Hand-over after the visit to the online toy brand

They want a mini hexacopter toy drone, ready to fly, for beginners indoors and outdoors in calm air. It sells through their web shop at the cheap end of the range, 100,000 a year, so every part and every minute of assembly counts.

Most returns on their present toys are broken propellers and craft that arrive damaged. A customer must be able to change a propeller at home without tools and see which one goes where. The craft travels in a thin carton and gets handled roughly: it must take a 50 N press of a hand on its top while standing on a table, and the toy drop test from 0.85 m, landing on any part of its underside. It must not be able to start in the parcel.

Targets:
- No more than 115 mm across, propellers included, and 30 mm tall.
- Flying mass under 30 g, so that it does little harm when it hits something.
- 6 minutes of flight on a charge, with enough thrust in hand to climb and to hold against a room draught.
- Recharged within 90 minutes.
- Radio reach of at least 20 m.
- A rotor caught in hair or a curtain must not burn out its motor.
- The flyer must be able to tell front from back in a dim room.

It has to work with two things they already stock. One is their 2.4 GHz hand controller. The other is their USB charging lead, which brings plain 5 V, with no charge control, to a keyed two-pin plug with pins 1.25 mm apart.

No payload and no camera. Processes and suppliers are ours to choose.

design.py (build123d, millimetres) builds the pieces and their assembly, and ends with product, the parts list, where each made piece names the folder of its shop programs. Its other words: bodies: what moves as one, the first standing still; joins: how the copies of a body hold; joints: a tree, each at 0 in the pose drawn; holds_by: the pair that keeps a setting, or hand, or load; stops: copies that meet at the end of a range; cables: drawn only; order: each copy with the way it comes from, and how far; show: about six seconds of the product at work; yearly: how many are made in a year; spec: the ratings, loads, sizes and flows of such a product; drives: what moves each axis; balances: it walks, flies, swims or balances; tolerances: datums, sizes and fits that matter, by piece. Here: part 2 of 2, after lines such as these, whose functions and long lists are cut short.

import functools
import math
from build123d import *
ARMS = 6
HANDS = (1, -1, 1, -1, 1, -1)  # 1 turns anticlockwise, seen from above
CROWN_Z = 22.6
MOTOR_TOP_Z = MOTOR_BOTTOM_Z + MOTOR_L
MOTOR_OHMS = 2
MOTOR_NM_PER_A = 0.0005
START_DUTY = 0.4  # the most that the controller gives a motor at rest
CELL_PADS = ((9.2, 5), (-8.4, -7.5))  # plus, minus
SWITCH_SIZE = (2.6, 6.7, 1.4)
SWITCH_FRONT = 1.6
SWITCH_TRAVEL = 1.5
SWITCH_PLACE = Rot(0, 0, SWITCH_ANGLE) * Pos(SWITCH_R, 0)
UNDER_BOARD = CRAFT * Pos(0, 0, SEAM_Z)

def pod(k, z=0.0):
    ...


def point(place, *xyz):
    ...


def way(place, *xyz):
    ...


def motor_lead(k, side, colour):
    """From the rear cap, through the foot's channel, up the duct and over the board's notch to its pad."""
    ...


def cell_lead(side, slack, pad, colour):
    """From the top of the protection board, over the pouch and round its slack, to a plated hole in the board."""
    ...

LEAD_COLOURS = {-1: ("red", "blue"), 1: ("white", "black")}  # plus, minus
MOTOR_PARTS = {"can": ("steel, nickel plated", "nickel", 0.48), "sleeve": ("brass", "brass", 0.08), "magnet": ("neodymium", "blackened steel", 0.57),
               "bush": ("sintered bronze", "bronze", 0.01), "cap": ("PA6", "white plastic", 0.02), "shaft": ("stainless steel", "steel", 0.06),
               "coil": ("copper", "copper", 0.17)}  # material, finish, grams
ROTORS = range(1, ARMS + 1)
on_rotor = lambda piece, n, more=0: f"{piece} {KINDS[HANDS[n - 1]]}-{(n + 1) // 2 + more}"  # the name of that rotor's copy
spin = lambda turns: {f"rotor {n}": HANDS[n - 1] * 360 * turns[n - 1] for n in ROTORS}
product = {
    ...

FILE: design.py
    "joints": [
        *[{"name": f"rotor {n}", "type": "hinge", "on": "frame", "moves": f"rotor {n}", "at": point(pod(n - 1), 0, 0, MOTOR_TOP_Z), "axis": [0, 0, 1]}
          for n in ROTORS],
        {"name": "switch", "type": "slide", "on": "frame", "moves": "switch", "at": point(UNDER_BOARD * SWITCH_PLACE, SWITCH_FRONT, 0, -SWITCH_SIZE[2] / 2),
         "axis": way(UNDER_BOARD * SWITCH_PLACE, 0, 1, 0), "range": [0, SWITCH_TRAVEL], "holds_by": ["Switch lever-1", "Switch body-1"]},
    ],
    "stops": [{"joint": "switch", "at": end, "between": ["Switch lever-1", "Switch body-1"]} for end in (0, SWITCH_TRAVEL)],
    # Direct drive: 0.45 A (rated) covers hover. With these blades full throttle is 0.7 A at 43,000 rpm, and lifts 1.3 to 1.75 times the weight.
    # A motor at rest would take 1.85 A and give 0.93 mN m; the controller holds it to the starting duty, which is its peak.
    "drives": [{"joint": f"rotor {n}", "by": [on_rotor("Motor can", n), on_rotor("Motor shaft", n)], "rated": 0.0002,
                "peak": round(START_DUTY * 3.7 / MOTOR_OHMS * MOTOR_NM_PER_A, 5), "speed": 47000 * 6, "brake": False} for n in ROTORS],
    "balances": True,  # it flies
    # Rails
    #   VUSB  the USB lead at the charging socket J2, 5 V, 0.18 A, clamped by D7 and damped by R31: the charger U5, which fills the cell
    #   VBAT  cell, 3.7 V, 4.5 A, through its protection board and red and black 26 AWG leads to J1: the main MOSFET Q8, the regulator U4
    #         and the charger. The return runs through the 10 milliohm shunt R28, which the controller reads through the amplifier U6
    #   VSW   VBAT through Q8 (15 A), 4.2 A at full throttle: motors, lamps, U4's enable pin and the cell-voltage divider. The slide switch SW1
    #         carries only Q8's gate current, 35 microamperes. With the switch off or the USB lead in, this rail is dead
    #   +3V0  U4, 3.0 V, 300 mA at most, only while VSW is live: controller U1, motion sensor U2 (I2C), 2.4 GHz radio U3 (SPI) and U6, all on the board
    # Motors 1 to 6: 0.7 A each, low-side MOSFETs Q1 to Q6 (5 A) with flyback diodes, on two 32 AWG leads each to the pads M1 to M6;
    #   A and B alternate, and the red or white lead goes to plus
    # Lamps: two red at the nose, four blue, under the board's tabs, flashed by Q7
    # Limits that the controller keeps, with the six pulses staggered
    #   start  from rest or a closed throttle the duty begins at 40% at most, and takes 0.15 s to reach 100%
    #   limit  above 4.5 A in the shunt all duties are cut back within 2 ms, before the cell's 6 A cut-out opens
    #   jam    0.4 A more than the duties explain, for 0.2 s, stops all motors until the throttle is closed; a coil gains 20 K in that time
    # The controller takes its flight program through the pads TP1 to TP4; that program and the transmitter are left out
    # There are no brakes, encoders or stop button: the switch cuts the drives.
    "cables": [
        *[motor_lead(k, side, colour) for k in range(ARMS) for side, colour in zip((1, -1), LEAD_COLOURS[HANDS[k]])],
        cell_lead(1, [(11, -3, 0.3, 1), (10.5, 2, -0.4, 1)], CELL_PADS[0], "red"),
        cell_lead(-1, [(-6, -2, 0, 1), (-9, 1, -1, 0), (-12, -2, 0, -1), (-10.7, -5.6, 0.8, -1)], CELL_PADS[1], "black"),
    ],
    # Each motor goes in while its cup and duct lie open to view; the cans' round ends then lead the board down, with the leads in its notches.
    # The cell's leads are long enough to be soldered while it lies beside the board. The motors' are soldered last, to pads that the switch keeps dead.
    "order": [
        {"put": ["Lower shell-1"]},
        {"put": [f"Foot-{n}" for n in ROTORS], "from": [0, 0, 1], "travel": 20},
        *[{"put": [*[on_rotor(f"Motor {part}", n) for part in MOTOR_PARTS], on_rotor("Motor bush", n, ARMS // 2)], "from": [0, 0, 1], "travel": 15}
          for n in ROTORS],
        {"group": "electronics", "steps": [
            {"put": ["Board-1"]},
            {"put": ["Switch body-1", "Switch lever-1"], "from": [0, 0, -1], "travel": 5},
            {"put": ["Charging socket-1"], "from": [0, 0, -1], "travel": 5},
            {"put": ["Pad-1"], "from": [0, 0, -1], "travel": 8},
            {"put": ["Cell-1", "Cell protection-1"], "from": [0, 0, -1], "travel": 10}]},
        {"put": ["@electronics"], "from": [0, 0, 1], "travel": 20},
        {"put": ["Upper shell-1"], "from": [0, 0, 1], "travel": 15},
        {"put": [f"Screw-{n}" for n in ROTORS], "from": [0, 0, -1], "travel": 18},
        {"put": [on_rotor("Propeller", n) for n in ROTORS], "from": [0, 0, 1], "travel": 8},
    ],
    "show": [
        {"move": {"switch": SWITCH_TRAVEL}, "seconds": 0.5},
        {"light": True, "seconds": 0.5},
        {"move": spin([1] * ARMS), "seconds": 1},  # run up
        {"move": spin([7] * ARMS), "seconds": 2, "steady": True},  # hover
        {"move": spin([13, 11] * 3), "seconds": 1.5, "steady": True},  # yaw: one set of three runs faster
        {"move": spin([14, 12] * 3), "seconds": 1},  # run down
    ],
    "spec": {"grams": 24, "volts": 3.7, "watts": 8.6, "run_hours": 0.1,  # watts: the mean in flight
             "loads": [{"on": "Upper shell-1", "newtons": 50, "way": [0, 0, -1], "at": [0, 0, CROWN_Z]}]},  # a hand's brief press on the canopy
}
